**Background**

A university micro-assembly laboratory teaches students to place watch jewels and fine wires under a camera. Hand tweezers on a screw-driven stand are too slow and shake too much. The laboratory needs a bench-top micromanipulator with tweezers that moves in three directions and grips.

**Goals**

- Grip and carry single objects, from wire 0.05 mm thick to watch jewels 0.7 mm across and 0.2 mm thick, weighing up to 0.1 g.
- Carry them anywhere in a 0.6 × 0.6 mm field at working height, and through 1.5 mm vertically at its centre.
- Lift 0.2 mm, cross 0.6 mm and set down 0.2 mm within 0.15 s.
- Return to a taught point within 2 µm.
- Leave a clear view straight down to the tweezers, 10 mm across.

**Constraints**

- Five instruments a year.
- It is bolted onto the upper ends of four bench posts, 12.7 mm in diameter, with M6 threads on a 50 mm square. The work lies 70 to 85 mm below the posts' ends, on a table of adjustable height.
- At most 80 × 80 mm in plan and 120 mm high, without the cabinet's cables.
- At most 180 g.
- The existing control cabinet supplies 60 V, amplifier outputs of 0 to 60 V at up to 50 mA each, and 5 V for sensors. Its stop button removes the 60 V.
- Indoor use on a damped optical bench, at 18 to 25 °C.
- The maker is a small precision machine shop with a three-axis mill and a fine sheet laser. It has no clean room and no etching, and one technician assembles each instrument under a stereo microscope.

## Design

**What the tweezers must do**

A 0.1 g object weighs 1 mN. Held between two jaws at a friction of 0.3, it needs 1.0 / (2 × 0.3) = 1.7 mN of squeeze. I take 3 mN as the minimum and 8 mN as the target. The forces are tiny. The hard part is moving quickly and repeating within 2 µm, which rules out play and heavy moving parts.

**Four drives for four motions**

Three stacked slides with a powered gripper on top would be the plain answer. The lowest slide would then carry the other two, and wires would drag on the moving end. I choose a parallel layout: four drives stay on the frame and push a light linkage from four sides. Three translations need only three drives, so the fourth can work the grip. The platform is split along its middle, and each half carries one finger. When the front and rear pads move inward against the side pads, they push the platform's ends down and the jaws shut. Nothing electrical crosses a joint of the linkage.

**Stroke from a stiff, small drive**

A 20 mm piezo stack stretches about 0.02 mm, so 1 mm of travel would need a fifty-fold lever. A voice coil needs a guide and a steady holding current. A piezo bender guides itself and runs on 0 to 60 V.

The chosen bender is 18 × 9.6 × 0.65 mm, with 10 mm free. It gives ±0.1 mm and blocks at 2.1 N on 12 mm. That is a curvature of 2 × 0.1 / 12² per mm, or 0.8° each way over 10 mm. The end of that free length moves only 0.07 mm. An extension puts the joints 45.5 mm from the bending centre, where 0.8° makes ±0.63 mm. I use ±0.5 mm.

The blocked moment is 2/3 × 2.1 N × 12 mm = 17 mN m; I take 16 as the drive's peak. At the end of the stroke 0.13/0.63 of the blocked moment is left, 3.5 mN m.

Each drive is 54.5 mm long. Laid outward, two would span 109 mm and break the 80 mm limit, so all four hang upright.

**Linkage: slope decides height and grip**

Links are 4.9 mm between joint centres. At home the platform hangs 2.35 mm below the pads, a slope of 29°. Moving all pads ±0.5 mm takes it from 1.0 to 3.1 mm below them. A flatter home would give more height per stroke, but at 1.2 mm only 0.15 mm of outward travel would be left before the links lie flat and lose control.

The front and rear legs meet the platform 3.1 mm from the fold, the side links 1.55 mm. That difference is the gripping lever. For 8 mN at jaws 3.6 mm down, the legs' vertical force is 8 × 3.6 / 1.55 = 19 mN. For the grip alone, each pad at home needs 19 / tan 29° = 34 mN, or 1.5 mN m at the bender. At 1.4 mm below the pads it is 62 mN, or 2.8 mN m. The bender has 6.3 mN m left there.

**Joints without play**

Pins this small would have play of several micrometres. Eighteen silicone joints do the work, each with a neck of 0.4 × 0.4 × 0.4 mm and a ring at each end, cast into pockets in the plates. A metal post fills each ring, so the rubber cannot squeeze out through the 0.4 mm throat.

The leg joints are cast with the links sloping 20°. Unloaded pads could travel 0.63 mm outward, and the links lie flat at 0.60 mm. The sloped casting pushes them away from flat. The grade is 60 Shore A, because the front and rear legs work in compression and a softer neck buckles sooner.

**Plates and fingers**

Etched silicon would suit these plates, but the shop cannot etch. At five sets a year, laser-cut 0.4 mm 6061 aluminium needs no tooling. The cost is thin walls: 0.2 mm beside a link's ring, and 0.1 mm at the edges of its throat. The plates are anodised dark.

The fingers are cut from the same sheet and glued into slots with 0.1 mm of play on each side, so the jaws can be lined up first. They stand 0.7 mm apart with the platform flat, which suits the jewel.

**Arms**

The extension is 4 mm acrylic sheet, its thickness along the stroke. It bends at about 3.5 N/mm, against 0.6 N/mm for the bender seen from the pad. In 2 mm sheet it would be eight times softer, softer than the bender. An acrylic clamp joins the two. It beds the ceramic in epoxy, and an M2 screw presses it through a steel shim and an EPDM cushion. A quarter turn squeezes the cushion 0.1 mm, so the force does not depend on feel.

The arm's inertia is about 5 × 10⁻⁷ kg m² and the bender's stiffness 1.2 N m/rad, which puts resonance near 250 Hz.

**Setting home**

If all four pads sit 0.1 mm too far in or out, the platform's height changes by about 0.18 mm. Each milled aluminium holder therefore sits on a bought dovetail slide with a fine screw and a lock. The slide could travel ±1.5 mm and tear the linkage, so its lock head runs between two pins that allow ±0.25 mm.

The slides sit in crossing seats under a 5 mm aluminium plate of about 45 g. In steel it would weigh 130 g and take the instrument past 180 g.

**Leads and view**

Each bender has three drive leads and four strain-gauge leads. A sleeve holds them to the holder, and they rise through a 20 mm opening to a junction board. The two cabinet headers have 12 and 10 ways, so the 60 V plug cannot enter the gauges' header. A full swing in 20 ms draws 2.2 µF × 60 V / 0.02 s = 7 mA. Resistors on the board, which aren't in the model yet, discharge the benders after a stop.

**Assembly and service**

1. Cast all joints in one nest that holds the loose plates, then glue in the fingers.
2. Cement each extension into its clamp and set the clamp screw while the bender is still loose, so the driver cannot bend the ceramic. Then wire the gauges and bond the bender to its holder.
3. Press in the stop pins, then mount slides, holders and board. Glue the temperature probe into the plate from above.
4. With the slides at their outer stops, glue the linkage under the four tips. The 0.3 mm beads take up differences in level.
5. Wind the slides in about 0.3 mm, lock them and calibrate with cameras.

A worn linkage is cut off at its beads. Removing a slide means taking off the board first.

**Check against the brief**

- Objects and load: met by calculation. The jaws go from shut to 1.1 mm, and 3 mN holds 0.1 g with a factor of 1.8.
- Field: met by calculation. At home height the jewel takes 0.31 of the 0.5 mm stroke at a corner. Wire would take 0.48 there and leave almost nothing for the squeeze. The table is therefore raised for wire, and the platform works 2.1 mm below the pads, where a corner takes 0.35.
- Height: met by calculation, from 1.3 to 2.8 mm below the pads for the jewel and from 1.2 to 2.7 mm for wire. At least 0.07 mm of stroke is left for the squeeze.
- Transfer in 0.15 s: to be tested. I plan 25 + 40 + 25 ms, with a 30 mm/s peak against the drive's 50.
- 2 µm: missed when the room's temperature changes, to be tested while it is steady. The gauges read the bender, not the jaws, so creep in acrylic or silicone goes unseen. One degree of warming also lengthens an extension by 34.7 mm × 70 × 10⁻⁶ = 2.4 µm. From 18 to 25 °C that makes 17 µm. A temperature probe therefore hangs from the plate beside the arms, and the controller corrects the four drives by it. It has its own cable, because the gauges fill their ten ways. An error of 0.2 °C in its reading leaves 0.2 × 2.4 = 0.5 µm. Whether the correction holds 2 µm over the whole range has to be tested, and until then I count this as missed. If it or the acrylic's creep fails the test, the extensions must be made of a material that expands and creeps less; if the silicone's creep does, the joints need a rubber that creeps less.
- View: met only down to the linkage, 11.1 mm with the slides at their inner stops, and missed at the jaws. The jaws themselves are seen through a 0.9 mm window in the platform. The whole platform is smaller than 10 mm, so before release the buyer must answer: is this window enough for placing jewels and wires?
- Size: met, 67 × 70 mm of the 80 × 80 allowed, and about 103 mm high of 120.
- Mass: met, about 140 g estimated, against 180 g.
- Mounting: met. Four 6.6 mm holes on a 50 mm square take the M6 screws. The jaws hang 77 mm below the posts' ends at home, where the work lies at 70 to 85 mm.
- Supply: met for the drives, 60 V and 7 mA for each drive, of 50 mA. The gauges draw 4 × 5 V / 350 Ω = 57 mA from the 5 V. The brief gives no limit for that, so the buyer must confirm it.
- Making: the mill, the sheet laser and one technician suffice on paper, without a clean room. Whether the laser leaves the throats' 0.1 mm edges sound isn't shown. A trial cut must settle it before release; if they fail, the joints' rings must be set deeper into the plates.

Weak spots that stay open:

- A stop returns the benders to mid-stroke and drops the object. The buyer must say whether it may; if not, the fingers must be set closer, to grip without voltage.
- The arms have no stops. At 0.7 N on a tip the ceramic sees about 52 MPa, so nobody may push them by hand. With students at the bench they need a guard, which has still to be designed.
- Buckling of the front and rear legs under full grip still has to be worked out for the 0.4 mm necks, and tested.

design.py (build123d, millimetres) builds the pieces and their assembly, and ends with product, the parts list, where each made piece names the folder of its shop programs. Its other words: bodies: what moves as one, the first standing still; joins: how the copies of a body hold; joints: a tree, each at 0 in the pose drawn; flexible: thin and springy; stops: copies that meet at the end of a range; loops: pins that close a linkage; cables: drawn only; order: each copy with the way it comes from, and how far; show: about six seconds of the product at work; stands: false if it is held, hung or bolted down; mounted: what a wall, door or bench holds; prop: only held or worked on; yearly: how many are made in a year; spec: the ratings, loads, sizes and flows of such a product; drives: what moves each axis; tools: tool points with their payload. Part 1 of 2:

FILE: design.py
"""A parallel micromanipulator with three translations and a grip.

Four piezo benders swing four clear extensions. Each extension moves one pad of a
wafer-thin linkage, whose platform folds along X and so works the tweezers.
"""

import math

from build123d import *


WAFER = 0.4
PAD_L = 2.8
X_PAD_W, Y_PAD_W = 5.0, 3.9
X_PITCH, Y_PITCH = 3.1, 1.6  # between the two links of a leg
X_SPAN, Y_SPAN = 3.2, 6.2  # across the platform, joint centre to joint centre
LINK = 4.9  # joint centre to joint centre
SHANK_W, SOCKET_W, SOCKET_L = 0.5, 1.1, 1.1
SOCKET_R, SHANK_R = 0.15, 0.1
X_MARK_D, X_MARK_AT = 0.8, 1.7  # the left pad's hole, from its inner edge
Y_MARK_D, Y_MARK_AT, Y_MARK_PITCH = 0.45, 1.8, 1.4  # the rear pad's two holes
PLATFORM_R, WINDOW_D = 0.3, 0.9
HOME_DROP = 2.35  # of the platform below the pads, all drives at mid-stroke

# ---- Soft joint: a dog bone of addition-cure PDMS, 60 Shore A (3.6 MPa), cast in place in its two primed pockets.
# It is free of stress as drawn, so it holds the linkage about 7 degrees off its flat dead point even at full voltage.
NECK_L, NECK_W = 0.4, 0.4
RING_PITCH, POCKET_D, POST_D = 1.17, 0.7, 0.35  # a post fills its ring, which then can't squeeze out through the pocket's throat

# ---- Tweezers
FINGER_L = 3.4  # below the platform
FINGER_ROOT_W, FINGER_TIP_W = 1.0, 0.4
JAW_H, JAW_STEP = 0.35, 0.1
JAW_GAP = 0.7  # with the platform flat
SOLE_RELIEF = 10  # degrees; shutting tilts a finger by 6, so its gripping edge stays lowest and picks up a 0.04 wire
TENON_W, TENON_PROUD = 0.5, 0.2
GLUE_PLAY = 0.2  # round a tenon, so that the jaws can be lined up before the glue sets
RUBY_D, RUBY_T = 0.7, 0.2
BITE = 0.05  # the jaws reach past the ruby's middle; higher up they would squeeze it out

# ---- Extension
DRIVE_L = 54.5  # top of the bender to tip of the extension
EXTENSION_T, EXTENSION_TIP_W = 4, 2.2
EXTENSION_TOP_W = 4
RIB_PITCH, RIB_DEPTH = 0.25, 0.04  # the fine ribs across its two cut faces
OVERHANG = 2.3  # outward past its pad
BEAD_T = 0.3  # adhesive between extension and pad; it takes up the tips' differences in level

# ---- Bender with its strain gauges. Radial sizes count outward from its middle plane
STROKE = 0.5  # of a pad, each way from mid-stroke
LEAN = 0.4
BENDER_L, BENDER_W, BENDER_T = 18, 9.6, 0.65  # 10 of it are free, which curve 0.8 degrees each way: 0.63 at the unloaded pad
SEAT_W = BENDER_W + 0.25  # holder and clamp each take it between two flanks and against an end stop
TAB_W, TAB_H, TAB_T, TAB_PITCH, TAB_DOWN = 1.6, 2, 0.1, 3, 1.5
FOIL_W, FOIL_H, FOIL_T, FOIL_DOWN = 8.6, 6.4, 0.1, 6
SEAM_W, SEAM_DOWN = 0.3, 2  # the line between a foil's two gauges
DOT_W, DOT_H, DOT_T, DOT_PITCH, DOT_DOWN = 1.1, 1.2, 0.3, 1.6, 7

# ---- Tip clamp
CLAMP_W, CLAMP_H, CLAMP_IN, CLAMP_OUT = 13, 5.3, 2, 3.5
SLOT_W, SLOT_DEPTH, SLOT_R = 2.3, 3.5, 0.55  # the bender stands on its floor, bedded in epoxy on the inner wall
GROOVE_DEPTH, GROOVE_PLAY = 0.7, 0.15  # for the extension, whose milled end is cemented to its floor
CLAMP_SCREW_DOWN, CLAMP_SCREW_L = 2.2, 4  # a plain screw, set a quarter turn past touch
BOSS_D, BOSS_L = 4.2, 1.6  # it lengthens the thread in the acrylic
KNURL_TEETH, KNURL_DEPTH = 24, 0.1  # round the screw's head
SHIM_W, SHIM_H, SHIM_T, SHIM_R = 7, 4.8, 0.5, 0.5
# The cushion, self-adhesive EPDM of 40 Shore A on the shim, is the clamp's spring.
# It presses evenly with 8 N, which makes 8 MPa in the ceramic and 4 in the acrylic
CUSHION_H, CUSHION_T, CUSHION_SQUEEZE = 2.6, 1, 0.1
LEAD_IN = 0.3

# ---- Holder
HOLDER_W, HOLDER_H = 13.5, 11
HOLDER_ABOVE = 6.5  # its top, above the bender's
LIP_IN, LIP_H = 1.7, 2
RELIEF_BACK, FOOT_H = 2.3, 2.5
SHOULDER_H = 0.6  # of the seat's flanks and of the ledge, over the face to which the bender is bonded
LEDGE_W, LEDGE_H = 9, 1.5  # the bender's top butts against it, which sets its height and squares it
WEB_OUT, FLANGE_OUT, FLANGE_H = 5.5, 11, 6.5
HOLDER_SCREW_AT, HOLDER_SCREW_PITCH, HOLDER_SCREW_L = 8, 9, 10
DOWEL_D, DOWEL_L, DOWEL_PROUD, DOWEL_AT = 2.5, 6, 2.5, (4.5, 8.5)
DOWEL_TIGHT, DOWEL_PLAY = 0.02, 0.03  # in the holder, in the stage
DOWEL_HOLE_D, DOWEL_HOLE_DEPTH = DOWEL_D - DOWEL_TIGHT, DOWEL_L - DOWEL_PROUD + 1

# ---- Setting stage, a bought dovetail slide that is locked once home is set
STAGE_W, STAGE_IN, CARRIAGE_L, CARRIAGE_H, STAGE_BASE_H = 15, 1, 15, 5, 5
STAGE_TRAVEL = 1.5  # each way, as sold
SETTING = 0.25  # each way, between two stop pins: with any stroke the links then slope 44 degrees at most, and the necks stretch under 10%
STOP_D, STOP_L, STOP_OUT = 3, 14, 9.5  # pressed into the base plate, flush with its top; the lock screw's head runs between them
DOVETAIL_NECK, DOVETAIL_W, DOVETAIL_H = 3.6, 5.4, 1.5
BRACKET_T, ADJUSTER_D, KNOB_D, KNOB_L, KNOB_FLUTES = 2.5, 3, 7, 5, 16
LOCK_D, LOCK_L, LOCK_AT = 4, 3, 5  # a straight driver passes the bench's posts of 12.7 with 3 from its axis
STAGE_SCREW_AT, STAGE_SCREW_L, STAGE_TAP_DEPTH = (4.5, 13.5), 8, 4.3
STAGE_OUT = CARRIAGE_L - STAGE_IN + STAGE_TRAVEL + BRACKET_T

# ---- Base plate
BASE_W, BASE_T, BASE_R = 64, 5, 6
SEAT_DEPTH, SEAT_PLAY = 0.5, 0.05
BENCH_PITCH, BENCH_HOLE_D = 50, 6.6  # M6 on the 25 mm grid of optical benches
CABLE_WAY_D = 20  # through plate and board; the leads rise 1 inside its chamfered rim and leave 11.6 clear for a camera above

# ---- Junction board
BOARD_W, BOARD_L, BOARD_T, BOARD_R = 38, 58, 1.6, 3
BOARD_PITCH_X, BOARD_PITCH_Y, BOARD_HOLE_D, BOARD_SCREW_L = 31, 51, 2.7, 5
STANDOFF_L, STANDOFF_STUD, STANDOFF_AF, STANDOFF_DEPTH = 6, 4, 5, 4.5
SOCKET_RADIUS, DRIVE_SOCKET_AT, GAUGE_SOCKET_AT = 13, -5.5, 4.5
HEADER_AT = 22.5
PH_PITCH, PH_END, PH_BACK, PH_FRONT, PH_H, PH_WALL, PH_FLOOR = 2, 1.95, 1.7, 2.8, 6, 0.5, 1.2  # JST PH
PH_PLUG_H, PH_KEY_W, PH_GRIP, PH_PIN, PH_DRILL = 6.8, 2, 0.015, 0.5, 0.75
IDC_PITCH, IDC_END, IDC_W, IDC_H, IDC_WALL, IDC_FLOOR = 2.54, 5.1, 8.9, 9, 1.2, 2.5  # DIN 41651 box header
IDC_KEY_W, IDC_PIN, IDC_DRILL = 4.5, 0.64, 1.0
DRIVE_ROWS, GAUGE_ROWS = 6, 5  # the 60 V plug is the longer one, so it can't enter the gauges' header
PIN_TAIL = 3.2

# ---- Temperature probe. It hangs in the air beside the arms, as a degree lengthens an extension by 2.4 um
PROBE_D, PROBE_L, PROBE_PLAY = 3, 50, 0.2
PROBE_COLLAR_D, PROBE_COLLAR_L = 5, 4  # it rests on the base plate
PROBE_CABLE_D, PROBE_CABLE_L = 2, 8  # only the start of its cable to the cabinet is drawn
PROBE_AT = (23, 10.5)  # beside the board, and clear of the driver for the rear stage's lock

# ---- Wiring
LEAD_D, LEAD_PITCH, JUMPER_D = 0.5, 0.6, 0.25
SLEEVE_L, SLEEVE_WALL = 4, 0.25  # it holds a bender's seven leads, in two rows, to the holder's lip; they rise straight from it
ARCH_H = 3  # of the leads, over their plugs
JUMPER_SAG = 5.6

# ---- Screws: thread, pitch, head diameter, key
M2, M2_5 = (2, 0.4, 3.8, 1.5), (2.5, 0.45, 4.5, 2)
M2_5_CLEAR = 2.9

# ---- Levels and places that follow
FACE = BENDER_T / 2
PIVOT_DOWN = (HOLDER_H - HOLDER_ABOVE + BENDER_L - SLOT_DEPTH) / 2  # a bender turns its tip about the middle of its free length
LEVER = DRIVE_L - PIVOT_DOWN
CLAMP_DOWN = BENDER_L - SLOT_DEPTH - PIVOT_DOWN
EXTENSION_L = LEVER - CLAMP_DOWN - CLAMP_H + GROOVE_DEPTH
JOINT_IN = NECK_L / 2 + PAD_L + OVERHANG - EXTENSION_T / 2  # a pad's joint centres, from the pivot
JOINT_DOWN = LEVER + BEAD_T + WAFER / 2
JOINT_AT = Vector(-JOINT_IN, 0, -JOINT_DOWN).rotate(Axis.Y, -LEAN)
SWING = math.degrees(STROKE / JOINT_DOWN)  # 0.64 degrees each way
HOME_RUN = math.sqrt(LINK**2 - HOME_DROP**2)
RUN = HOME_RUN + JOINT_IN + JOINT_AT.X
DROP = math.sqrt(LINK**2 - RUN**2)
SLOPE = math.degrees(math.atan2(DROP, RUN))
BEND_R = NECK_L / 2 / math.tan(math.radians(SLOPE / 2))  # of a leg joint's neck
RING_AT = RING_PITCH / 2
SHIM_AT = FACE + CUSHION_T - CUSHION_SQUEEZE
FINGER_Z = RUBY_D / 2 - BITE
PLATFORM_Z = FINGER_Z + FINGER_L + WAFER / 2
BENDER_Z = PLATFORM_Z + DROP - JOINT_AT.Z + PIVOT_DOWN
HOLDER_Z = BENDER_Z + HOLDER_ABOVE
STAGE_H = CARRIAGE_H + STAGE_BASE_H
BASE_Z = HOLDER_Z + STAGE_H - SEAT_DEPTH
BOARD_Z = BASE_Z + BASE_T + STANDOFF_L
BOARD_TOP = BOARD_Z + BOARD_T

# Name, heading, platform span and link pitch of the four legs
LEGS = [("right", 0, X_SPAN, X_PITCH), ("rear", 90, Y_SPAN, Y_PITCH), ("left", 180, X_SPAN, X_PITCH), ("front", 270, Y_SPAN, Y_PITCH)]
BENDER_RADII = [span / 2 + HOME_RUN + JOINT_IN for _, _, span, _ in LEGS]

UP, DOWN = (Align.CENTER, Align.CENTER, Align.MIN), (Align.CENTER, Align.CENTER, Align.MAX)
OUTWARD, INWARD = (Align.MIN, Align.CENTER), (Align.MAX, Align.CENTER)


def row(count, pitch):
    return [(k - (count - 1) / 2) * pitch for k in range(count)]


# ================================================================ linkage
def dog_bone():
    """The outline of a soft joint, along x about its centre."""
    with BuildSketch() as bone:
        Rectangle(RING_PITCH, NECK_W)
        with Locations((-RING_AT, 0), (RING_AT, 0)):
            Circle(POCKET_D / 2)
    return bone.sketch


def pad(width, pitch, mark_d=0, marks=()):
    """A base pad; its two joint centres lie on the y axis."""
    pocket = dog_bone()
    with BuildPart() as plate:
        with BuildSketch():
            with Locations((NECK_L / 2, 0)):
                Rectangle(PAD_L, width, align=OUTWARD)
            with GridLocations(0, pitch, 1, 2):
                add(pocket, mode=Mode.SUBTRACT)
            for x, y in marks:
                with Locations((NECK_L / 2 + x, y)):
                    Circle(mark_d / 2, mode=Mode.SUBTRACT)
        extrude(amount=WAFER / 2, both=True)
    return plate.part


def make_right_pad():
    return pad(X_PAD_W, X_PITCH)


def make_left_pad():
    return pad(X_PAD_W, X_PITCH, X_MARK_D, [(X_MARK_AT, 0)])


def make_front_pad():
    return pad(Y_PAD_W, Y_PITCH)


def make_rear_pad():
    return pad(Y_PAD_W, Y_PITCH, Y_MARK_D, [(Y_MARK_AT, y) for y in row(2, Y_MARK_PITCH)])


def make_link():
    pocket = dog_bone()
    with BuildPart() as link:
        with BuildSketch() as outline:
            Rectangle(LINK - NECK_L - SOCKET_L, SHANK_W)
            with GridLocations(LINK - NECK_L - SOCKET_L, 0, 2, 1):
                RectangleRounded(SOCKET_L, SOCKET_W, SOCKET_R)
            fillet([v for v in outline.vertices() if math.isclose(abs(v.Y), SHANK_W / 2)], SHANK_R)
            with GridLocations(LINK, 0, 2, 1):
                add(pocket, mode=Mode.SUBTRACT)
        extrude(amount=WAFER / 2, both=True)
    return link.part


def make_platform_half():
    """The rear half; the fold axis is the x axis."""
    pocket = dog_bone()
    with BuildPart() as half:
        with BuildSketch() as outline:
            with Locations((0, Y_SPAN / 4)):
                Rectangle(X_SPAN - NECK_L, Y_SPAN / 2 - NECK_L)
            fillet(outline.vertices().group_by(Axis.Y)[-1], PLATFORM_R)
            with Locations((0, X_PITCH / 2)):
                with GridLocations(X_SPAN, 0, 2, 1):  # one link of each X leg
                    add(pocket, mode=Mode.SUBTRACT)
                Rectangle(WAFER + GLUE_PLAY, TENON_W + GLUE_PLAY, mode=Mode.SUBTRACT)  # finger slot
            with Locations((0, Y_SPAN / 4)):
                with GridLocations(Y_PITCH, Y_SPAN / 2, 2, 2):  # both links of a Y leg, and the fold
                    add(pocket.rotate(Axis.Z, 90), mode=Mode.SUBTRACT)
            Circle(WINDOW_D / 2, mode=Mode.SUBTRACT)  # the jaws are seen through it from above
        extrude(amount=WAFER / 2, both=True)
    return half.part


def make_finger():
    """Lying flat: x from the tweezers' middle, y up from the platform's underside."""
    root, jaw, top = X_PITCH / 2, JAW_GAP / 2, WAFER + TENON_PROUD
    heel = FINGER_TIP_W * math.tan(math.radians(SOLE_RELIEF))
    with BuildPart() as finger:
        with BuildSketch():
            Polygon(
                (jaw, -FINGER_L), (jaw + FINGER_TIP_W, heel - FINGER_L), (root + FINGER_ROOT_W / 2, 0), (root - FINGER_ROOT_W / 2, 0),
                (jaw + JAW_STEP, JAW_H - FINGER_L), (jaw, JAW_H - FINGER_L), align=None,
            )
            with Locations((root, top / 2)):
                Rectangle(TENON_W, top)
        extrude(amount=WAFER / 2, both=True)
    return finger.part


def make_anchor_post():
    with BuildPart() as post:
        Cylinder(POST_D / 2, WAFER)
    return post.part


def make_fold_joint():
    bone = dog_bone()
    with BuildPart() as joint:
        with BuildSketch():
            add(bone)
            with GridLocations(RING_PITCH, 0, 2, 1):
                Circle(POST_D / 2, mode=Mode.SUBTRACT)
        extrude(amount=WAFER / 2, both=True)
    return joint.part


def make_leg_joint():
    """The dog bone of a leg, cast with its neck curved up by the links' slope."""
    bone = dog_bone()
    with BuildPart() as joint:
        with BuildSketch(Plane.YZ.offset(-NECK_L / 2)):
            Rectangle(NECK_W, WAFER)
        revolve(axis=Axis((-NECK_L / 2, 0, BEND_R), (0, -1, 0)), revolution_arc=SLOPE)
        with BuildSketch(Plane.XY.rotated((0, 0, 180)), Plane.XY.rotated((0, -SLOPE, 0))):
            add(bone)
            split(bisect_by=Plane.YZ.offset(NECK_L / 2))
            with Locations((RING_AT, 0)):
                Circle(POST_D / 2, mode=Mode.SUBTRACT)
        extrude(amount=WAFER / 2, both=True)
    return joint.part


def make_ruby():
    with BuildPart() as ruby:
        Cylinder(RUBY_D / 2, RUBY_T)
    return ruby.part


# ================================================================ drive
def make_glue_bead():
    with BuildPart() as bead:
        with BuildSketch():
            RectangleRounded(EXTENSION_T - OVERHANG, EXTENSION_TIP_W, BEAD_T)
        extrude(amount=-BEAD_T)
    return bead.part


def make_extension():
    """Tip at the origin. The sheet's thickness lies along the stroke, so the wide faces are the ribbed cut."""
    tip, top = Vector(EXTENSION_TIP_W / 2, 0), Vector(EXTENSION_TOP_W / 2, EXTENSION_L)
    rib = (top - tip).normalized() * RIB_PITCH
    ribs = int((EXTENSION_L - GROOVE_DEPTH) / RIB_PITCH)
    with BuildPart() as extension:
        with BuildSketch(Plane.YZ):
            with BuildLine():
                Line((0, 0), tip)
                for k in range(ribs):
                    SagittaArc(tip + rib * k, tip + rib * (k + 1), RIB_DEPTH)
                Polyline(tip + rib * ribs, top, (0, EXTENSION_L))
                mirror(about=Plane.YZ)
            make_face()
        extrude(amount=EXTENSION_T / 2, both=True)
        chamfer(extension.edges().group_by(Axis.Z)[-1], LEAD_IN)
    return extension.part


def clamp_slot():
    """Its inner corners are relieved for the bender's square edges."""
    with BuildSketch() as slot:
        with Locations((-FACE, 0)):
            Rectangle(SLOT_W, SEAT_W, align=OUTWARD)
            fillet(slot.vertices().group_by(Axis.X)[-1], SLOT_R)
            with GridLocations(0, SEAT_W - 2 * SLOT_R, 1, 2):
                Circle(SLOT_R)
    return slot.sketch


def clamp_groove():
    """Open toward the robot's middle. It locates the extension by two flanks and its outer end, whose corners are relieved."""
    width = EXTENSION_TOP_W + GROOVE_PLAY
    with BuildSketch() as groove:
        with Locations((EXTENSION_T / 2, 0)):
            Rectangle(EXTENSION_T + CLAMP_IN, width, align=INWARD)
            with GridLocations(0, width - 2 * SLOT_R, 1, 2):
                Circle(SLOT_R)
    return groove.sketch


def make_tip_clamp():
    """Top face on z = 0. The screw presses the bender, through shim and cushion, against the slot's inner wall."""
    slot, groove = clamp_slot(), clamp_groove()
    with BuildPart() as clamp:
        with BuildSketch():
            with Locations((-CLAMP_IN, 0)):
                Rectangle(CLAMP_IN + CLAMP_OUT, CLAMP_W, align=OUTWARD)
        extrude(amount=-CLAMP_H)
        extrude(slot, -SLOT_DEPTH, mode=Mode.SUBTRACT)
        chamfer(clamp.faces().sort_by(Axis.Z)[-1].inner_wires()[0].edges(), LEAD_IN)
        extrude(Pos(0, 0, -CLAMP_H) * groove, GROOVE_DEPTH, mode=Mode.SUBTRACT)
        with BuildSketch(Plane.YZ.offset(CLAMP_OUT)):
            with Locations((0, -CLAMP_SCREW_DOWN)):
                Circle(BOSS_D / 2)
        extrude(amount=BOSS_L)
        with BuildSketch(Plane.YZ):
            with Locations((0, -CLAMP_SCREW_DOWN)):
                Circle(M2[0] / 2)
        extrude(amount=CLAMP_OUT + BOSS_L, mode=Mode.SUBTRACT)
    return clamp.part


def make_shim():
    with BuildPart() as shim:
        with BuildSketch(Plane.YZ):
            RectangleRounded(SHIM_W, SHIM_H, SHIM_R, align=(Align.CENTER, Align.MIN))
        extrude(amount=SHIM_T)
    return shim.part


def make_cushion():
    with BuildPart() as cushion:
        with BuildSketch(Plane.YZ):
            RectangleRounded(SHIM_W, CUSHION_H, SHIM_R, align=(Align.CENTER, Align.MIN))
        extrude(amount=CUSHION_T)
    return cushion.part


def make_bender_root():
    """The bender from its top to its pivot, with three solder tabs on the inner face."""
    with BuildPart() as root:
        Box(BENDER_T, BENDER_W, PIVOT_DOWN, align=DOWN)
        with Locations(*[(-FACE - TAB_T / 2, y, -TAB_DOWN) for y in row(3, TAB_PITCH)]):
            Box(TAB_T, TAB_W, TAB_H)
    return root.part


def make_bender_tip():
    with BuildPart() as tip:
        Box(BENDER_T, BENDER_W, BENDER_L - PIVOT_DOWN, align=DOWN)
    return tip.part


def make_gauge_foil():
    """Two strain gauges side by side on one carrier, half of the bender's bridge."""
    with BuildPart() as foil:
        with BuildSketch(Plane.YZ):
            Rectangle(FOIL_W, FOIL_H, align=(Align.CENTER, Align.MAX))
        extrude(amount=FOIL_T)
        with Locations((FOIL_T, 0, -SEAM_DOWN)):
            Box(FOIL_T, SEAM_W, FOIL_H, align=DOWN, mode=Mode.SUBTRACT)
    return foil.part


def make_solder_terminal():
    with BuildPart() as terminal:
        with BuildSketch(Plane.YZ):
            RectangleRounded(DOT_W, DOT_H, DOT_T)
        extrude(amount=DOT_T)
        fillet(terminal.faces().sort_by(Axis.X)[-1].edges(), DOT_T / 2)
    return terminal.part


def make_holder():
    """Top face on z = 0. The bender is bonded into the foot's seat, with its top against the ledge in the relief."""
    foot_top, shoulder = FOOT_H - HOLDER_H, FACE - SHOULDER_H
    with BuildPart() as holder:
        with BuildSketch(Plane.XZ):
            Polygon(
                (-LIP_IN, 0), (-LIP_IN, -LIP_H), (RELIEF_BACK, -LIP_H), (RELIEF_BACK, foot_top), (shoulder, foot_top), (shoulder, -HOLDER_H),
                (WEB_OUT, -HOLDER_H), (WEB_OUT, -FLANGE_H), (FLANGE_OUT, -FLANGE_H), (FLANGE_OUT, 0), align=None,
            )
        extrude(amount=HOLDER_W / 2, both=True)
        with BuildSketch(Plane.XY.offset(foot_top)):
            with Locations((FACE, 0)):
                Rectangle(SHOULDER_H, SEAT_W, align=INWARD)
        extrude(amount=-FOOT_H, mode=Mode.SUBTRACT)
        chamfer(holder.edges().filter_by(Axis.Z).filter_by_position(Axis.X, shoulder - 0.01, shoulder + 0.01).sort_by(Axis.Y)[1:3], LEAD_IN)
        with BuildSketch(Plane.XY.offset(-HOLDER_ABOVE)):
            with Locations((RELIEF_BACK, 0)):
                Rectangle(RELIEF_BACK - shoulder, LEDGE_W, align=INWARD)
        extrude(amount=LEDGE_H)
        with Locations(*[(HOLDER_SCREW_AT, y) for y in row(2, HOLDER_SCREW_PITCH)]):
            CounterSinkHole(M2_5_CLEAR / 2, M2_5_CLEAR / 2 + LEAD_IN, counter_sink_angle=90)
        with Locations(*[(x, 0) for x in DOWEL_AT]):
            CounterSinkHole(DOWEL_HOLE_D / 2, DOWEL_D / 2 + LEAD_IN, DOWEL_HOLE_DEPTH, counter_sink_angle=90)
    return holder.part


def make_lead_sleeve():
    """Its flat side lies on the yz plane."""
    way_t, way_w = 2 * LEAD_PITCH, 4 * LEAD_PITCH
    with BuildPart() as sleeve:
        with BuildSketch():
            with Locations((-SLEEVE_WALL - way_t / 2, 0)):
                RectangleRounded(way_t + 2 * SLEEVE_WALL, way_w + 2 * SLEEVE_WALL, 2 * SLEEVE_WALL)
                RectangleRounded(way_t, way_w, SLEEVE_WALL, mode=Mode.SUBTRACT)
        extrude(amount=SLEEVE_L)
    return sleeve.part


# ================================================================ base
def dovetail():
    with BuildSketch(Plane.YZ.offset(-STAGE_IN)) as tail:
        Polygon(
            (-DOVETAIL_W / 2, CARRIAGE_H - DOVETAIL_H), (DOVETAIL_W / 2, CARRIAGE_H - DOVETAIL_H),
            (DOVETAIL_NECK / 2, CARRIAGE_H), (-DOVETAIL_NECK / 2, CARRIAGE_H), align=None,
        )
    return tail.sketch


def make_stage_carriage():
    """Its mounting face lies on z = 0. The lock screw on its side presses the gib."""
    groove = dovetail()
    with BuildPart() as carriage:
        with Locations((CARRIAGE_L / 2 - STAGE_IN, 0)):
            Box(CARRIAGE_L, STAGE_W, CARRIAGE_H, align=UP)
        extrude(groove, CARRIAGE_L, dir=(1, 0, 0), mode=Mode.SUBTRACT)
        with Locations(*[(HOLDER_SCREW_AT, y) for y in row(2, HOLDER_SCREW_PITCH)]):
            Cylinder(M2_5[0] / 2, STAGE_TAP_DEPTH, align=UP, mode=Mode.SUBTRACT)
        with Locations(*[(x, 0) for x in DOWEL_AT]):
            Cylinder((DOWEL_D + DOWEL_PLAY) / 2, DOWEL_PROUD + 0.5, align=UP, mode=Mode.SUBTRACT)
        with BuildSketch(Plane.XZ.offset(STAGE_W / 2)):
            with Locations((LOCK_AT, CARRIAGE_H / 2)):
                Circle(LOCK_D / 2)
        extrude(amount=LOCK_L)
        chamfer(carriage.faces().sort_by(Axis.Y)[0].edges(), LEAD_IN)
        with BuildSketch(Plane.XZ.offset(STAGE_W / 2 + LOCK_L)):
            with Locations((LOCK_AT, CARRIAGE_H / 2)):
                RegularPolygon(M2[3] / 2, 6, major_radius=False)
        extrude(amount=-LOCK_L / 2, mode=Mode.SUBTRACT)
    return carriage.part


def make_stage_base():
    """Dovetail, end bracket, and the fine screw with its fluted knob."""
    tail, top = dovetail(), STAGE_H
    screw_end = Plane.YZ.offset(CARRIAGE_L - STAGE_IN).shift_origin((CARRIAGE_L - STAGE_IN, 0, CARRIAGE_H / 2))
    screw_l = 2 * STAGE_TRAVEL + BRACKET_T
    with BuildPart() as base:
        with BuildSketch(Plane.XZ):
            Polygon(
                (-STAGE_IN, top), (-STAGE_IN, CARRIAGE_H), (STAGE_OUT - BRACKET_T, CARRIAGE_H), (STAGE_OUT - BRACKET_T, 0),
                (STAGE_OUT, 0), (STAGE_OUT, top), align=None,
            )
        extrude(amount=STAGE_W / 2, both=True)
        extrude(tail, CARRIAGE_L + STAGE_TRAVEL, dir=(1, 0, 0))
        with BuildSketch(screw_end):
            Circle(ADJUSTER_D / 2)
        extrude(amount=screw_l)
        with BuildSketch(screw_end.offset(screw_l)):
            Circle(KNOB_D / 2)
            with PolarLocations(KNOB_D / 2, KNOB_FLUTES):
                Circle(LEAD_IN, mode=Mode.SUBTRACT)
        extrude(amount=KNOB_L)
        with Locations(*[(x, 0, top) for x in STAGE_SCREW_AT]):
            Cylinder(M2_5[0] / 2, STAGE_TAP_DEPTH, align=DOWN, mode=Mode.SUBTRACT)
    return base.part


STAGE_HOLES = [Vector(r + x, 0).rotate(Axis.Z, leg[1]) for leg, r in zip(LEGS, BENDER_RADII) for x in STAGE_SCREW_AT]
STOP_HOLES = [Vector(r + LOCK_AT + x, -STOP_OUT).rotate(Axis.Z, leg[1]) for leg, r in zip(LEGS, BENDER_RADII) for x in row(2, LOCK_D + 2 * SETTING + STOP_D)]
BOARD_HOLES = [(x, y) for x in row(2, BOARD_PITCH_X) for y in row(2, BOARD_PITCH_Y)]
BENCH_HOLES = [(x, y) for x in row(2, BENCH_PITCH) for y in row(2, BENCH_PITCH)]


def make_base_plate():
    """Underside on z = 0. Two crossing seats hold the four stages square to each other."""
    with BuildPart() as plate:
        with BuildSketch():
            RectangleRounded(BASE_W, BASE_W, BASE_R)
        extrude(amount=BASE_T)
        chamfer(plate.faces().sort_by(Axis.Z)[-1].edges(), LEAD_IN)
        with BuildSketch():
            Rectangle(BASE_W, STAGE_W + SEAT_PLAY)
            Rectangle(STAGE_W + SEAT_PLAY, BASE_W)
        extrude(amount=SEAT_DEPTH, mode=Mode.SUBTRACT)
        for d, places in ((BENCH_HOLE_D, BENCH_HOLES), (M2_5_CLEAR, STAGE_HOLES), (STOP_D - DOWEL_TIGHT, STOP_HOLES), (M2_5[0], BOARD_HOLES), (PROBE_D + PROBE_PLAY, [PROBE_AT])):
            with Locations((0, 0, BASE_T)), Locations(*places):
                CounterSinkHole(d / 2, d / 2 + LEAD_IN, counter_sink_angle=90)
        with Locations((0, 0, BASE_T)):
            CounterSinkHole(CABLE_WAY_D / 2, CABLE_WAY_D / 2 + LEAD_IN, counter_sink_angle=90)
        with Locations((0, 0, SEAT_DEPTH)):
            Cone(CABLE_WAY_D / 2 + LEAD_IN, CABLE_WAY_D / 2, LEAD_IN, align=UP, mode=Mode.SUBTRACT)
    return plate.part


DRIVE_SOCKETS = [Rot(0, 0, leg[1]) * Pos(SOCKET_RADIUS, DRIVE_SOCKET_AT) for leg in LEGS]
GAUGE_SOCKETS = [Rot(0, 0, leg[1]) * Pos(SOCKET_RADIUS, GAUGE_SOCKET_AT) for leg in LEGS]
DRIVE_HEADER, GAUGE_HEADER = Rot(0, 0, 270) * Pos(HEADER_AT, 0), Rot(0, 0, 90) * Pos(HEADER_AT, 0)


def make_junction_board():
    with BuildPart() as board:
        with BuildSketch():
            RectangleRounded(BOARD_W, BOARD_L, BOARD_R)
            Circle(CABLE_WAY_D / 2, mode=Mode.SUBTRACT)
            with Locations(*BOARD_HOLES):
                Circle(BOARD_HOLE_D / 2, mode=Mode.SUBTRACT)
            for places, ways in ((DRIVE_SOCKETS, 3), (GAUGE_SOCKETS, 4)):
                with Locations(*places), GridLocations(0, PH_PITCH, 1, ways):
                    Circle(PH_DRILL / 2, mode=Mode.SUBTRACT)
            for place, rows in ((DRIVE_HEADER, DRIVE_ROWS), (GAUGE_HEADER, GAUGE_ROWS)):
                with Locations(place), GridLocations(IDC_PITCH, IDC_PITCH, 2, rows):
                    Circle(IDC_DRILL / 2, mode=Mode.SUBTRACT)
        extrude(amount=BOARD_T)
    return board.part


def ph_plug_outline(ways, grip):
    """A JST PH plug's body with its key, larger than its socket by the grip on each side; the pins lie on the y axis."""
    with BuildSketch() as outline:
        with Locations((PH_WALL - PH_BACK - grip, 0)):
            Rectangle(PH_BACK + PH_FRONT - 2 * (PH_WALL - grip), (ways - 1) * PH_PITCH + 2 * (PH_END - PH_WALL + grip), align=OUTWARD)
        Rectangle(PH_BACK, PH_KEY_W + 2 * grip, align=INWARD)
    return outline.sketch


def ph_socket(ways):
    room = ph_plug_outline(ways, 0)
    with BuildPart() as socket:
        with BuildSketch():
            with Locations((-PH_BACK, 0)):
                Rectangle(PH_BACK + PH_FRONT, (ways - 1) * PH_PITCH + 2 * PH_END, align=OUTWARD)
        extrude(amount=PH_H)
        extrude(Pos(0, 0, PH_FLOOR) * room, PH_H, mode=Mode.SUBTRACT)
        with GridLocations(0, PH_PITCH, 1, ways):
            Box(PH_PIN, PH_PIN, PIN_TAIL, align=DOWN)
    return socket.part


def ph_plug(ways):
    body = ph_plug_outline(ways, PH_GRIP)
    with BuildPart() as plug:
        extrude(body, PH_PLUG_H)
        chamfer(plug.faces().sort_by(Axis.Z)[0].edges(), LEAD_IN)
        with Locations((0, 0, PH_PLUG_H)), GridLocations(0, PH_PITCH, 1, ways):
            Hole(LEAD_D, PH_FLOOR)
    return plug.part


def make_drive_socket():
    return ph_socket(3)


def make_gauge_socket():
    return ph_socket(4)


def make_drive_plug():
    return ph_plug(3)


def make_gauge_plug():
    return ph_plug(4)


def box_header(rows):
    length = (rows - 1) * IDC_PITCH + 2 * IDC_END
    with BuildPart() as header:
        Box(IDC_W, length, IDC_H, align=UP)
        with BuildSketch(Plane.XY.offset(IDC_FLOOR)):
            Rectangle(IDC_W - 2 * IDC_WALL, length - 2 * IDC_WALL)
            Rectangle(IDC_W / 2, IDC_KEY_W, align=INWARD)
        extrude(amount=IDC_H, mode=Mode.SUBTRACT)
        with Locations((0, 0, -PIN_TAIL)), GridLocations(IDC_PITCH, IDC_PITCH, 2, rows):
            Box(IDC_PIN, IDC_PIN, PIN_TAIL + IDC_H - 0.5, align=UP)
    return header.part


def make_drive_header():
    return box_header(DRIVE_ROWS)


def make_gauge_header():
    return box_header(GAUGE_ROWS)


def make_temperature_probe():
    """The collar's underside lies on z = 0."""
    with BuildPart() as probe:
        Cylinder(PROBE_D / 2, PROBE_L, align=DOWN)
        chamfer(probe.edges().group_by(Axis.Z)[0], LEAD_IN)
        Cylinder(PROBE_COLLAR_D / 2, PROBE_COLLAR_L, align=UP)
        Cylinder(PROBE_CABLE_D / 2, PROBE_COLLAR_L + PROBE_CABLE_L, align=UP)
    return probe.part


# ================================================================ standard parts
def cap_screw(size, length, knurled=False):
    """ISO 4762."""
    d, pitch, head_d, key = size
    with BuildPart() as screw:
        Cylinder(head_d / 2, d, align=UP)
        chamfer(screw.edges().group_by(Axis.Z)[-1], 0.08 * d)
        Cylinder(d / 2, length, align=DOWN)
        chamfer(screw.edges().group_by(Axis.Z)[0], 0.6 * pitch)
        with BuildSketch(Plane.XY.offset(d)):
            RegularPolygon(key / 2, 6, major_radius=False)
        extrude(amount=-0.55 * d, mode=Mode.SUBTRACT)
        if knurled:
            with PolarLocations(head_d / 2, KNURL_TEETH):
                Cylinder(KNURL_DEPTH, 0.7 * d, align=UP, mode=Mode.SUBTRACT)
    return screw.part


def make_clamp_screw():
    return cap_screw(M2, CLAMP_SCREW_L, knurled=True)


def make_holder_screw():
    return cap_screw(M2_5, HOLDER_SCREW_L)


def make_stage_screw():
    return cap_screw(M2_5, STAGE_SCREW_L)


def make_board_screw():
    return cap_screw(M2_5, BOARD_SCREW_L)


def dowel_pin(d, length):
    """ISO 2338."""
    with BuildPart() as pin:
        Cylinder(d / 2, length, align=UP)
        chamfer(pin.edges().filter_by(GeomType.CIRCLE), 0.1 * d)
    return pin.part


def make_dowel():
    return dowel_pin(DOWEL_D, DOWEL_L)


def make_stop_pin():
    return dowel_pin(STOP_D, STOP_L)


def make_standoff():
    d, pitch = M2_5[:2]
    with BuildPart() as standoff:
        Cylinder(0.59 * STANDOFF_AF, STANDOFF_L, align=UP)
        chamfer(standoff.edges().filter_by(GeomType.CIRCLE), 0.08 * STANDOFF_AF)
        with BuildSketch():
            RegularPolygon(STANDOFF_AF / 2, 6, major_radius=False, rotation=30)
        extrude(amount=STANDOFF_L, mode=Mode.INTERSECT)
        with Locations((0, 0, STANDOFF_L)):
            Cylinder(d / 2, STANDOFF_DEPTH, align=DOWN, mode=Mode.SUBTRACT)
        Cylinder(d / 2 - 0.65 * pitch, 1.5 * pitch, align=DOWN)  # undercut
        with Locations((0, 0, -1.5 * pitch)):
            Cylinder(d / 2, STANDOFF_STUD - 1.5 * pitch, align=DOWN)
        chamfer(standoff.edges().group_by(Axis.Z)[0], 0.6 * pitch)
    return standoff.part

# ================================================================ places
BENDERS = [Rot(0, 0, leg[1]) * Pos(r, 0, BENDER_Z) for leg, r in zip(LEGS, BENDER_RADII)]
HOLDERS = [bender * Pos(0, 0, HOLDER_ABOVE) for bender in BENDERS]
FOILS = [bender * Rot(0, 0, turn) * Pos(FACE, 0, -FOIL_DOWN) for bender in BENDERS for turn in (0, 180)]
ARMS = [bender * Pos(0, 0, -PIVOT_DOWN) * Rot(0, -LEAN, 0) for bender in BENDERS]
CLAMPS = [arm * Pos(0, 0, -CLAMP_DOWN) for arm in ARMS]
TIPS = [arm * Pos(0, 0, -LEVER) for arm in ARMS]
PADS = [arm * Pos(-JOINT_IN, 0, -JOINT_DOWN) for arm in ARMS]
LOWER_JOINTS = [Rot(0, 0, heading) * Pos(span / 2, y, PLATFORM_Z) for _, heading, span, pitch in LEGS for y in row(2, pitch)]
LINKS = [joint * Rot(0, -SLOPE, 0) * Pos(LINK / 2, 0) for joint in LOWER_JOINTS]
UPPER_JOINTS = [joint * Pos(RUN, 0, DROP) * Rot(0, 180, 0) for joint in LOWER_JOINTS]
FOLD_JOINTS = [Pos(x, 0, PLATFORM_Z) * Rot(0, 0, 90) for x in row(2, Y_PITCH)]
HALVES = [Pos(0, 0, PLATFORM_Z) * Rot(0, 0, turn) for turn in (180, 0)]  # front, rear
POSTS = [joint * Rot(0, turn, 0) * Pos(RING_AT, 0) for joint in UPPER_JOINTS + LOWER_JOINTS for turn in (180, -SLOPE)]
POSTS += [joint * Pos(x, 0) for joint in FOLD_JOINTS for x in row(2, RING_PITCH)]
DOTS = row(4, DOT_PITCH)
ON_BOARD = Pos(0, 0, BOARD_TOP)

if __name__ == "__main__":
    holder, dowel, stage_base, stage_carriage = make_holder(), make_dowel(), make_stage_base(), make_stage_carriage()
    bender_root, bender_tip, foil, terminal = make_bender_root(), make_bender_tip(), make_gauge_foil(), make_solder_terminal()
    clamp, shim, cushion, extension = make_tip_clamp(), make_shim(), make_cushion(), make_extension()
    bead, stop_pin = make_glue_bead(), make_stop_pin()
    link, half, finger, post = make_link(), make_platform_half(), make_finger(), make_anchor_post()
    leg_joint, fold_joint, standoff, sleeve = make_leg_joint(), make_fold_joint(), make_standoff(), make_lead_sleeve()
    drive_socket, gauge_socket, drive_plug, gauge_plug = make_drive_socket(), make_gauge_socket(), make_drive_plug(), make_gauge_plug()
    clamp_screw, holder_screw, stage_screw, board_screw = make_clamp_screw(), make_holder_screw(), make_stage_screw(), make_board_screw()
    assembly = Compound(children=[
        Pos(0, 0, BASE_Z) * make_base_plate(),  # Base plate-1
        *[Pos(at.X, at.Y, BASE_Z + BASE_T - STOP_L) * stop_pin for at in STOP_HOLES],  # Stop pin
        *[place * stage_base for place in HOLDERS],  # Stage base
        *[place * stage_carriage for place in HOLDERS],  # Stage carriage
        *[Pos(at.X, at.Y, BASE_Z + BASE_T) * stage_screw for at in STAGE_HOLES],  # Stage screw
        *[place * holder for place in HOLDERS],  # Holder
        *[place * Pos(x, 0, DOWEL_PROUD - DOWEL_L) * dowel for place in HOLDERS for x in DOWEL_AT],  # Dowel
        *[place * Pos(HOLDER_SCREW_AT, y, -FLANGE_H) * Rot(180, 0, 0) * holder_screw for place in HOLDERS for y in row(2, HOLDER_SCREW_PITCH)],  # Holder screw
        *[place * bender_root for place in BENDERS],  # Bender root
        *[place * bender_tip for place in ARMS],  # Bender tip
        *[place * foil for place in FOILS],  # Gauge foil
        *[place * Pos(FOIL_T, y, FOIL_DOWN - DOT_DOWN) * terminal for place in FOILS for y in DOTS],  # Solder terminal
        *[place * Pos(-LIP_IN, 0, -LIP_H) * sleeve for place in HOLDERS],  # Lead sleeve
        *[place * clamp for place in CLAMPS],  # Tip clamp
        *[place * Pos(FACE, 0, -SLOT_DEPTH) * cushion for place in CLAMPS],  # Cushion
        *[place * Pos(SHIM_AT, 0, -SLOT_DEPTH) * shim for place in CLAMPS],  # Shim
        *[place * Pos(SHIM_AT + SHIM_T + CLAMP_SCREW_L, 0, -CLAMP_SCREW_DOWN) * Rot(0, 90, 0) * clamp_screw for place in CLAMPS],  # Clamp screw
        *[place * extension for place in TIPS],  # Extension
        *[place * Pos(-OVERHANG / 2, 0) * bead for place in TIPS],  # Glue bead
        PADS[0] * make_right_pad(),  # Right pad-1
        PADS[1] * make_rear_pad(),  # Rear pad-1
        PADS[2] * make_left_pad(),  # Left pad-1
        PADS[3] * make_front_pad(),  # Front pad-1
        *[place * link for place in LINKS],  # Link
        *[place * leg_joint for place in UPPER_JOINTS + LOWER_JOINTS],  # Leg joint
        *[place * half for place in HALVES],  # Platform half
        *[place * fold_joint for place in FOLD_JOINTS],  # Fold joint
        *[place * post for place in POSTS],  # Anchor post
        *[place * Pos(0, 0, -WAFER / 2) * Location(Plane.YZ) * finger for place in HALVES],  # Finger
        Pos(0, 0, RUBY_D / 2) * Rot(0, 90, 0) * make_ruby(),  # Ruby-1
        *[Pos(x, y, BASE_Z + BASE_T) * standoff for x, y in BOARD_HOLES],  # Standoff
        Pos(0, 0, BOARD_Z) * make_junction_board(),  # Junction board-1
        *[Pos(x, y, BOARD_TOP) * board_screw for x, y in BOARD_HOLES],  # Board screw
        *[ON_BOARD * place * drive_socket for place in DRIVE_SOCKETS],  # Drive socket
        *[ON_BOARD * place * gauge_socket for place in GAUGE_SOCKETS],  # Gauge socket
        *[ON_BOARD * place * Pos(0, 0, PH_FLOOR) * drive_plug for place in DRIVE_SOCKETS],  # Drive plug
        *[ON_BOARD * place * Pos(0, 0, PH_FLOOR) * gauge_plug for place in GAUGE_SOCKETS],  # Gauge plug
        ON_BOARD * DRIVE_HEADER * make_drive_header(),  # Drive header-1
        ON_BOARD * GAUGE_HEADER * make_gauge_header(),  # Gauge header-1
        Pos(PROBE_AT[0], PROBE_AT[1], BASE_Z + BASE_T) * make_temperature_probe(),  # Temperature probe-1
    ])


# ================================================================ how it holds together and moves
def point(place, x=0, y=0, z=0):
    return list((place * Pos(x, y, z)).position)


def way(place, x, y, z):
    return list((Vector(point(place, x, y, z)) - place.position).normalized())


def copies(piece, k, each=1):
    """The names of the k-th set of that many copies."""
    return [f"{piece}-{k * each + i + 1}" for i in range(each)]


PAD_NAMES = [f"{leg[0].capitalize()} pad-1" for leg in LEGS]
HALF_NAMES = ["front half", "rear half"]
UPPER_NAMES, LOWER_NAMES, FOLD_NAMES = copies("Leg joint", 0, 8), copies("Leg joint", 1, 8), copies("Fold joint", 0, 2)
POSTS_IN = {name: copies("Anchor post", k, 2) for k, name in enumerate(UPPER_NAMES + LOWER_NAMES + FOLD_NAMES)}
BEND_RANGE, SWAY_RANGE = [-25, 12], [-10, 10]  # a link slopes from 11 to 39 degrees and sways 6 each way in the workspace
LOCKED = {f"{leg[0]} setting": 0 for leg in LEGS}  # the stages are set and locked before the benders run

bodies = {"frame": ["Base plate-1"]}
joints, stops, loops, drives = [], [], [], []
joins = [[name, post_name, "overmould"] for name, posts in POSTS_IN.items() for post_name in posts]
for k, (name, *_) in enumerate(LEGS):
    n = k + 1
    bodies[f"{name} slide"] = [f"{piece}-{n}" for piece in ("Stage carriage", "Holder", "Bender root", "Lead sleeve")] + [
        copy for piece, each in (("Dowel", 2), ("Holder screw", 2), ("Gauge foil", 2), ("Solder terminal", 8)) for copy in copies(piece, k, each)]
    # The fine screw sets it and the lock screw holds it. The linkage is glued on with all four at their outer stops; home is 0.3 further in
    joints.append({"name": f"{name} setting", "type": "slide", "on": "frame", "moves": f"{name} slide", "at": point(HOLDERS[k], z=CARRIAGE_H),
                   "axis": way(HOLDERS[k], 1, 0, 0), "range": [-SETTING, SETTING], "holds_by": [f"Stage carriage-{n}", f"Stage base-{n}"]})
    stops += [{"joint": f"{name} setting", "at": at, "between": [f"Stage carriage-{n}", pin]} for at, pin in zip((-SETTING, SETTING), copies("Stop pin", k, 2))]
    bodies[f"{name} arm"] = [f"{piece}-{n}" for piece in ("Bender tip", "Tip clamp", "Cushion", "Shim", "Clamp screw", "Extension", "Glue bead")] + [PAD_NAMES[k]]
    joints.append({"name": f"{name} drive", "type": "hinge", "on": f"{name} slide", "moves": f"{name} arm", "at": point(ARMS[k]),
                   "axis": way(BENDERS[k], 0, -1, 0), "range": [-SWING - LEAN, SWING - LEAN]})  # 1 mm in all at the pad
    # 2.1 N blocked at 12 mm is a bending moment of 16 mN m; 65 degrees a second is 50 mm/s at the pad.
    # At the stroke's ends 3.5 mN m are left. The grip pulls the X legs against the Y legs: with the soft joints and the payload,
    # 8 mN at the jaws ask 2.0 mN m at home and 3.0 at the top of the gripping range; speeding up adds 0.3.
    # The ceramic safely bears 0.7 N at the extension's tip, so the arms are never pushed by hand
    drives.append({"joint": f"{name} drive", "by": [f"Bender root-{n}", f"Bender tip-{n}"], "rated": 0.008, "peak": 0.016, "speed": 65, "brake": False})
    joins += [[f"Bender root-{n}", f"Holder-{n}", "glue"], [f"Lead sleeve-{n}", f"Holder-{n}", "glue"], [f"Extension-{n}", f"Tip clamp-{n}", "glue"],
              [f"Bender tip-{n}", f"Tip clamp-{n}", "glue"], [f"Cushion-{n}", f"Shim-{n}", "glue"],
              *[[pin, "Base plate-1", "press"] for pin in copies("Stop pin", k, 2)],
              [f"Glue bead-{n}", f"Extension-{n}", "glue"], [PAD_NAMES[k], f"Glue bead-{n}", "glue"],
              [f"Drive socket-{n}", "Junction board-1", "solder"], [f"Gauge socket-{n}", "Junction board-1", "solder"],
              [f"Drive plug-{n}", f"Drive socket-{n}", "press"], [f"Gauge plug-{n}", f"Gauge socket-{n}", "press"]]
    joins += [[dowel_name, f"Holder-{n}", "press"] for dowel_name in copies("Dowel", k, 2)]
    joins += [[foil_name, f"Bender root-{n}", "glue"] for foil_name in copies("Gauge foil", k, 2)]
joins += [[dot, f"Gauge foil-{k + 1}", "solder"] for k in range(len(FOILS)) for dot in copies("Solder terminal", k, 4)]
joins += [["Drive header-1", "Junction board-1", "solder"], ["Gauge header-1", "Junction board-1", "solder"]]
joins += [["Temperature probe-1", "Base plate-1", "glue"]]


def flexure(name, on, moves, soft_joint, at, axis, angles):
    joints.append({"name": name, "type": "hinge", "on": on, "moves": moves, "at": point(at), "axis": axis, "range": angles, "flexes": soft_joint})


for k, (place, upper, lower) in enumerate(zip(LINKS, UPPER_NAMES, LOWER_NAMES)):
    leg, side = LEGS[k // 2][0], int(LOWER_JOINTS[k].position.Y > 0)
    name, across, normal = f"{leg} link {k % 2 + 1}", way(place, 0, 1, 0), way(place, 0, 0, 1)
    bodies[f"{name} neck"], bodies[name] = [upper, *POSTS_IN[upper]], [f"Link-{k + 1}"]
    flexure(f"{name} bend", f"{leg} arm", f"{name} neck", upper, UPPER_JOINTS[k], across, BEND_RANGE)
    flexure(f"{name} sway", f"{name} neck", name, upper, UPPER_JOINTS[k], normal, SWAY_RANGE)
    joins.append([upper, f"Link-{k + 1}", "overmould"])
    if k < len(LINKS) - 1:
        bodies[name] += [lower, *POSTS_IN[lower]]
        loops.append({"between": [name, HALF_NAMES[side]], "type": "ball", "at": point(LOWER_JOINTS[k]), "axis": way(place, 1, 0, 0)})
        joins.append([lower, f"Link-{k + 1}", "overmould"])
    else:
        bodies[f"{name} foot"] = [lower, *POSTS_IN[lower]]
        flexure(f"{name} foot sway", name, f"{name} foot", lower, LOWER_JOINTS[k], normal, SWAY_RANGE)
        flexure(f"{name} foot bend", f"{name} foot", HALF_NAMES[side], lower, LOWER_JOINTS[k], way(place, 0, -1, 0), BEND_RANGE)
        joins.append([lower, f"Platform half-{side + 1}", "overmould"])

for k, name in enumerate(HALF_NAMES):
    bodies[name] = [f"Platform half-{k + 1}", f"Finger-{k + 1}", FOLD_NAMES[k], *POSTS_IN[FOLD_NAMES[k]]]
    joins += [[f"Finger-{k + 1}", f"Platform half-{k + 1}", "glue"], [FOLD_NAMES[k], f"Platform half-{k + 1}", "overmould"]]
flexure("fold", *HALF_NAMES, FOLD_NAMES[0], HALVES[0], [1, 0, 0], [-11, 6.5])  # from jaws shut to 1.1 mm open
joins.append([FOLD_NAMES[0], "Platform half-2", "overmould"])

bodies["workpiece"] = ["Ruby-1"]
joints.append({"name": "workpiece", "type": "slide", "on": "front half", "moves": "workpiece", "at": [0, 0, FINGER_Z], "axis": [0, 0, -1], "range": [0, 1], "loose": True})


def put(names, place=Location(), heading=(0, 0, 1), travel=10):
    return {"put": names, "from": way(place, *heading), "travel": travel}


# Plates and posts are laid into the casting nest, and the joints are cast round them. The fingers go in through the nest's window
linkage = [{"put": copies("Platform half", 0, 2) + copies("Link", 0, 8) + PAD_NAMES}, put(copies("Anchor post", 0, len(POSTS)), travel=2)]
linkage += [{"put": copies("Leg joint", k, 2) + copies("Leg joint", k + len(LEGS), 2), "in_place": "poured"} for k in range(len(LEGS))]
linkage += [{"put": FOLD_NAMES, "in_place": "poured"}]
linkage += [put([f"Finger-{n}"], heading=(0, 0, -1), travel=5) for n in (1, 2)]

order = [{"put": ["Base plate-1"]}, put(copies("Stop pin", 0, 8), travel=15)]
for k, (name, *_) in enumerate(LEGS):
    n, outer, inner = k + 1, FOILS[2 * k], FOILS[2 * k + 1]
    order += [
        put([f"Stage base-{n}", f"Stage carriage-{n}"], heading=(0, 0, -1), travel=15), put(copies("Stage screw", k, 2)),
        {"group": f"{name} holder", "steps": [{"put": [f"Holder-{n}"]}, put(copies("Dowel", k, 2))]},
        {"group": f"{name} shim", "steps": [{"put": [f"Shim-{n}"]}, put([f"Cushion-{n}"], ARMS[k], (-1, 0, 0))]},
        # The clamp lies in a vise and its screw is set while the bender's other end is still free, so the driver can't bend the ceramic
        {"group": f"{name} bender", "steps": [
            {"put": [f"Tip clamp-{n}"]}, put([f"Extension-{n}"], ARMS[k], (0, 0, -1)), put([f"Bender root-{n}", f"Bender tip-{n}"], ARMS[k]),
            put([f"@{name} shim"], ARMS[k], travel=20), put([f"Clamp screw-{n}"], ARMS[k], (1, 0, 0)),
            put([f"Gauge foil-{2 * n - 1}"], outer, (1, 0, 0), 15), put(copies("Solder terminal", 2 * k, 4), outer, (1, 0, 0), 15),
            put([f"Gauge foil-{2 * n}"], inner, (1, 0, 0)), put(copies("Solder terminal", 2 * k + 1, 4), inner, (1, 0, 0)),
            put([f"@{name} holder"], outer, (1, 0, 0), 15), put([f"Lead sleeve-{n}"], inner, (1, 0, 0)),
        ]},
        put([f"@{name} bender"], heading=(0, 0, -1), travel=90), put(copies("Holder screw", k, 2), heading=(0, 0, -1), travel=20),
    ]
order += [
    put(copies("Standoff", 0, 4)),
    {"group": "board", "steps": [{"put": ["Junction board-1"]}, put(copies("Drive socket", 0, 4) + copies("Gauge socket", 0, 4)), put(["Drive header-1", "Gauge header-1"])]},
    put(["@board"], travel=20), put(copies("Board screw", 0, 4), travel=15), put(copies("Drive plug", 0, 4) + copies("Gauge plug", 0, 4), travel=15),
    put(["Temperature probe-1"], travel=PROBE_L + 10),
    {"put": copies("Glue bead", 0, 4), "in_place": "poured"},
    {"group": "linkage", "steps": linkage}, put(["@linkage"], heading=(0, 0, -1)),  # still in its nest, which is lowered once the beads have cured
    put(["Ruby-1"], heading=(0, 0, -1), travel=2),
]


def pose(x, y, drop, gap=JAW_GAP):
    """The four drives' angles that bring the platform to x, y and that far below the pads, with the jaws that far apart."""
    tilt = (gap - JAW_GAP) / 2 / (FINGER_L + WAFER / 2)
    x_run = math.sqrt(LINK**2 - y**2 - (drop - tilt * X_PITCH / 2) ** 2)
    y_run = math.sqrt(LINK**2 - x**2 - (drop - tilt * Y_SPAN / 2) ** 2)
    outward = (x_run + x, y_run + y, x_run - x, y_run - y)
    return LOCKED | {f"{leg[0]} drive": math.degrees((out - RUN) / JOINT_DOWN) for leg, out in zip(LEGS, outward)}


LIFT, CROSS, OPEN = 0.2, 0.6, 1.0  # the pick-and-place cycle, and the jaws' gap when they let go
# The empty jaws reach 0.47 sideways at home height, and from 1.05 to 3.1 below the pads. Squeezing takes some of the stroke:
# they grip with 8 mN to 0.35 sideways and from 1.4 to 2.9, and with 3 mN, which holds the rated load 1.8 times over, to these ends
CORNER, LOWEST, HIGHEST = 0.4, 3.0, 1.2
CARRY = HOME_DROP - LIFT
show = [{"move": pose(*place), "seconds": seconds} for place, seconds in (
    ((0, -CROSS / 2, HOME_DROP), 0.7), ((0, -CROSS / 2, CARRY), 0.4), ((0, CROSS / 2, CARRY), 0.6), ((0, CROSS / 2, HOME_DROP), 0.4),
    ((0, CROSS / 2, HOME_DROP, OPEN), 0.4), ((0, CROSS / 2, HOME_DROP), 0.4), ((-CORNER, CORNER, HOME_DROP), 0.6),
    ((CORNER, -CORNER, HOME_DROP), 0.7), ((0, 0, LOWEST), 0.6), ((0, 0, HIGHEST), 0.8), ((0, 0, DROP), 0.4),
)]


def lead(finish, d, leg, place, points):
    """As far as its sleeve's top it goes with the leg's slide."""
    through = [(point(place, *at), way(place, *heading)) for at, heading in points]
    return {"d": d, "finish": f"{finish} plastic", "through": [[f"{leg[0]} slide" if at[2] < SLEEVE_Z + SLEEVE_L + 1 else "frame", at, heading] for at, heading in through]}


# Supply, from the controller's cabinet, whose stop button switches the 60 V and the amplifiers off:
#   60 V, 0.2 A at most: drive header -> four drive sockets -> each bender's outer electrodes (red, black).
#   Four amplifier outputs, 0 to 60 V, 50 mA each: drive header -> 47 ohm -> drive socket -> middle electrode (blue).
#   Two 100 k resistors for each bender discharge it and bring it to mid-stroke.
#   5 V, 60 mA: gauge header -> four gauge sockets -> each 350 ohm bridge (orange, brown); its signal (green, white) returns
#   the same way to the bridge conditioner. Four jumpers join the outer foil to the inner one. There is no brake and no fan.
#   5 V, 0.25 mA: the temperature probe's own cable, through a 10 k resistor in its plug at the cabinet.
#   No wrong plugging brings the 60 V to a bridge: its plug is too long for the gauge header, and a bridge's for a drive socket.
UPWARD, DOWNWARD = (0, 0, 1), (0, 0, -1)
PLUG_TOP = BOARD_TOP + PH_FLOOR + PH_PLUG_H
DOT_FACE = FACE + FOIL_T + DOT_T
SLEEVE_Z = HOLDER_Z - LIP_H
cables = []
for leg, radius, bender in zip(LEGS, BENDER_RADII, BENDERS):
    for layer, (colours, pad_in, pad_down, pad_pitch, socket_at) in enumerate((
        (("red", "blue", "black"), FACE + TAB_T, TAB_DOWN, TAB_PITCH, DRIVE_SOCKET_AT),
        (("orange", "green", "white", "brown"), DOT_FACE, DOT_DOWN, DOT_PITCH, GAUGE_SOCKET_AT),
    )):
        sleeved = radius - LIP_IN - SLEEVE_WALL - (layer + 0.5) * LEAD_PITCH
        for colour, i in zip(colours, row(len(colours), 1)):
            bundled, pin = i * LEAD_PITCH, socket_at + i * PH_PITCH
            cables.append(lead(colour, LEAD_D, leg, Rot(0, 0, leg[1]), [
                ((radius - pad_in - LEAD_D / 2, i * pad_pitch, BENDER_Z - pad_down), (-0.5, 0, 1)),
                ((sleeved, bundled, SLEEVE_Z), UPWARD), ((sleeved, bundled, SLEEVE_Z + SLEEVE_L), UPWARD),
                ((sleeved, bundled, BOARD_TOP + PH_H), UPWARD),
                (((sleeved + SOCKET_RADIUS) / 2, (bundled + pin) / 2, PLUG_TOP + ARCH_H + layer), (SOCKET_RADIUS - sleeved, pin - bundled, 0)),
                ((SOCKET_RADIUS, pin, PLUG_TOP - PH_FLOOR), DOWNWARD),
            ]))
    # A foil's gauges lie between its dots 1 and 2, and 3 and 4. The two middle jumpers cross over on the inner face,
    # so that each half of the bridge has one stretched and one shortened gauge.
    for y, lands, lift in zip(DOTS, (DOTS[0], DOTS[2], DOTS[1], DOTS[3]), (0, 0, 3 * JUMPER_D, 0)):
        side, off, low = math.copysign(1, y), DOT_FACE + JUMPER_D, abs(y) - DOT_DOWN - JUMPER_SAG
        cables.append(lead("light grey", JUMPER_D, leg, bender, [
            ((DOT_FACE + JUMPER_D / 2, y, -DOT_DOWN), DOWNWARD), ((off, side * BENDER_W / 2, low), (0, side, 0)),
            ((0, side * (BENDER_W / 2 + off), low), (-1, 0, 0)), ((-off - lift, side * BENDER_W / 2, low), (0, -side, 0)),
            ((-DOT_FACE - JUMPER_D / 2, lands, -DOT_DOWN - DOT_H / 3), (lift, 0, 1)),
        ]))


def made(folder, material, finish, **more):
    return {"folder": folder, "material": material, "finish": finish, **more}


def tapped(places, z0, z1):
    return [{"male": False, "d": M2_5[0], "pitch": M2_5[1], "from": [x, y, z0], "to": [x, y, z1]} for x, y in places]


ALUMINIUM = "aluminium 6061-T6"
SILICON_GREY = "#46596a anodised"
BENDER = "multilayer piezo bender actuator 18 x 9.6 x 0.65, 60 V, 2 x 1.1 uF, +-0.1 and 2.1 N blocked at 12 free"  # four of one lot, alike in length within 0.05
STAGE = "miniature dovetail linear stage 15 x 15 x 10, travel 3, with fine screw and lock"

product = {
    "name": "Parallel micromanipulator with tweezers",
    "yearly": 5,
    "pieces": {
        "Right pad": made("right_pad", ALUMINIUM, SILICON_GREY),
        "Left pad": made("left_pad", ALUMINIUM, SILICON_GREY),
        "Front pad": made("front_pad", ALUMINIUM, SILICON_GREY),
        "Rear pad": made("rear_pad", ALUMINIUM, SILICON_GREY),
        "Link": made("link", ALUMINIUM, SILICON_GREY),
        "Platform half": made("platform_half", ALUMINIUM, SILICON_GREY),
        "Finger": made("finger", ALUMINIUM, SILICON_GREY),
        "Anchor post": made("anchor_post", ALUMINIUM, SILICON_GREY),
        "Leg joint": made("leg_joint", "silicone", "#c3d3d8 plastic"),
        "Fold joint": made("fold_joint", "silicone", "#c3d3d8 plastic"),
        "Extension": made("extension", "acrylic", "clear"),
        "Tip clamp": made("tip_clamp", "acrylic", "clear"),
        "Shim": made("shim", "stainless steel 304", "stainless steel"),
        "Cushion": made("cushion", "rubber EPDM", "black rubber"),
        "Holder": made("holder", ALUMINIUM, "aluminium"),
        "Base plate": made("base_plate", ALUMINIUM, "aluminium"),
        "Junction board": made("junction_board", "FR4", "green plastic"),
        "Bender root": {"bought": BENDER, "material": "ceramic", "finish": "#8f5a26 plastic", "grams": 0.5},
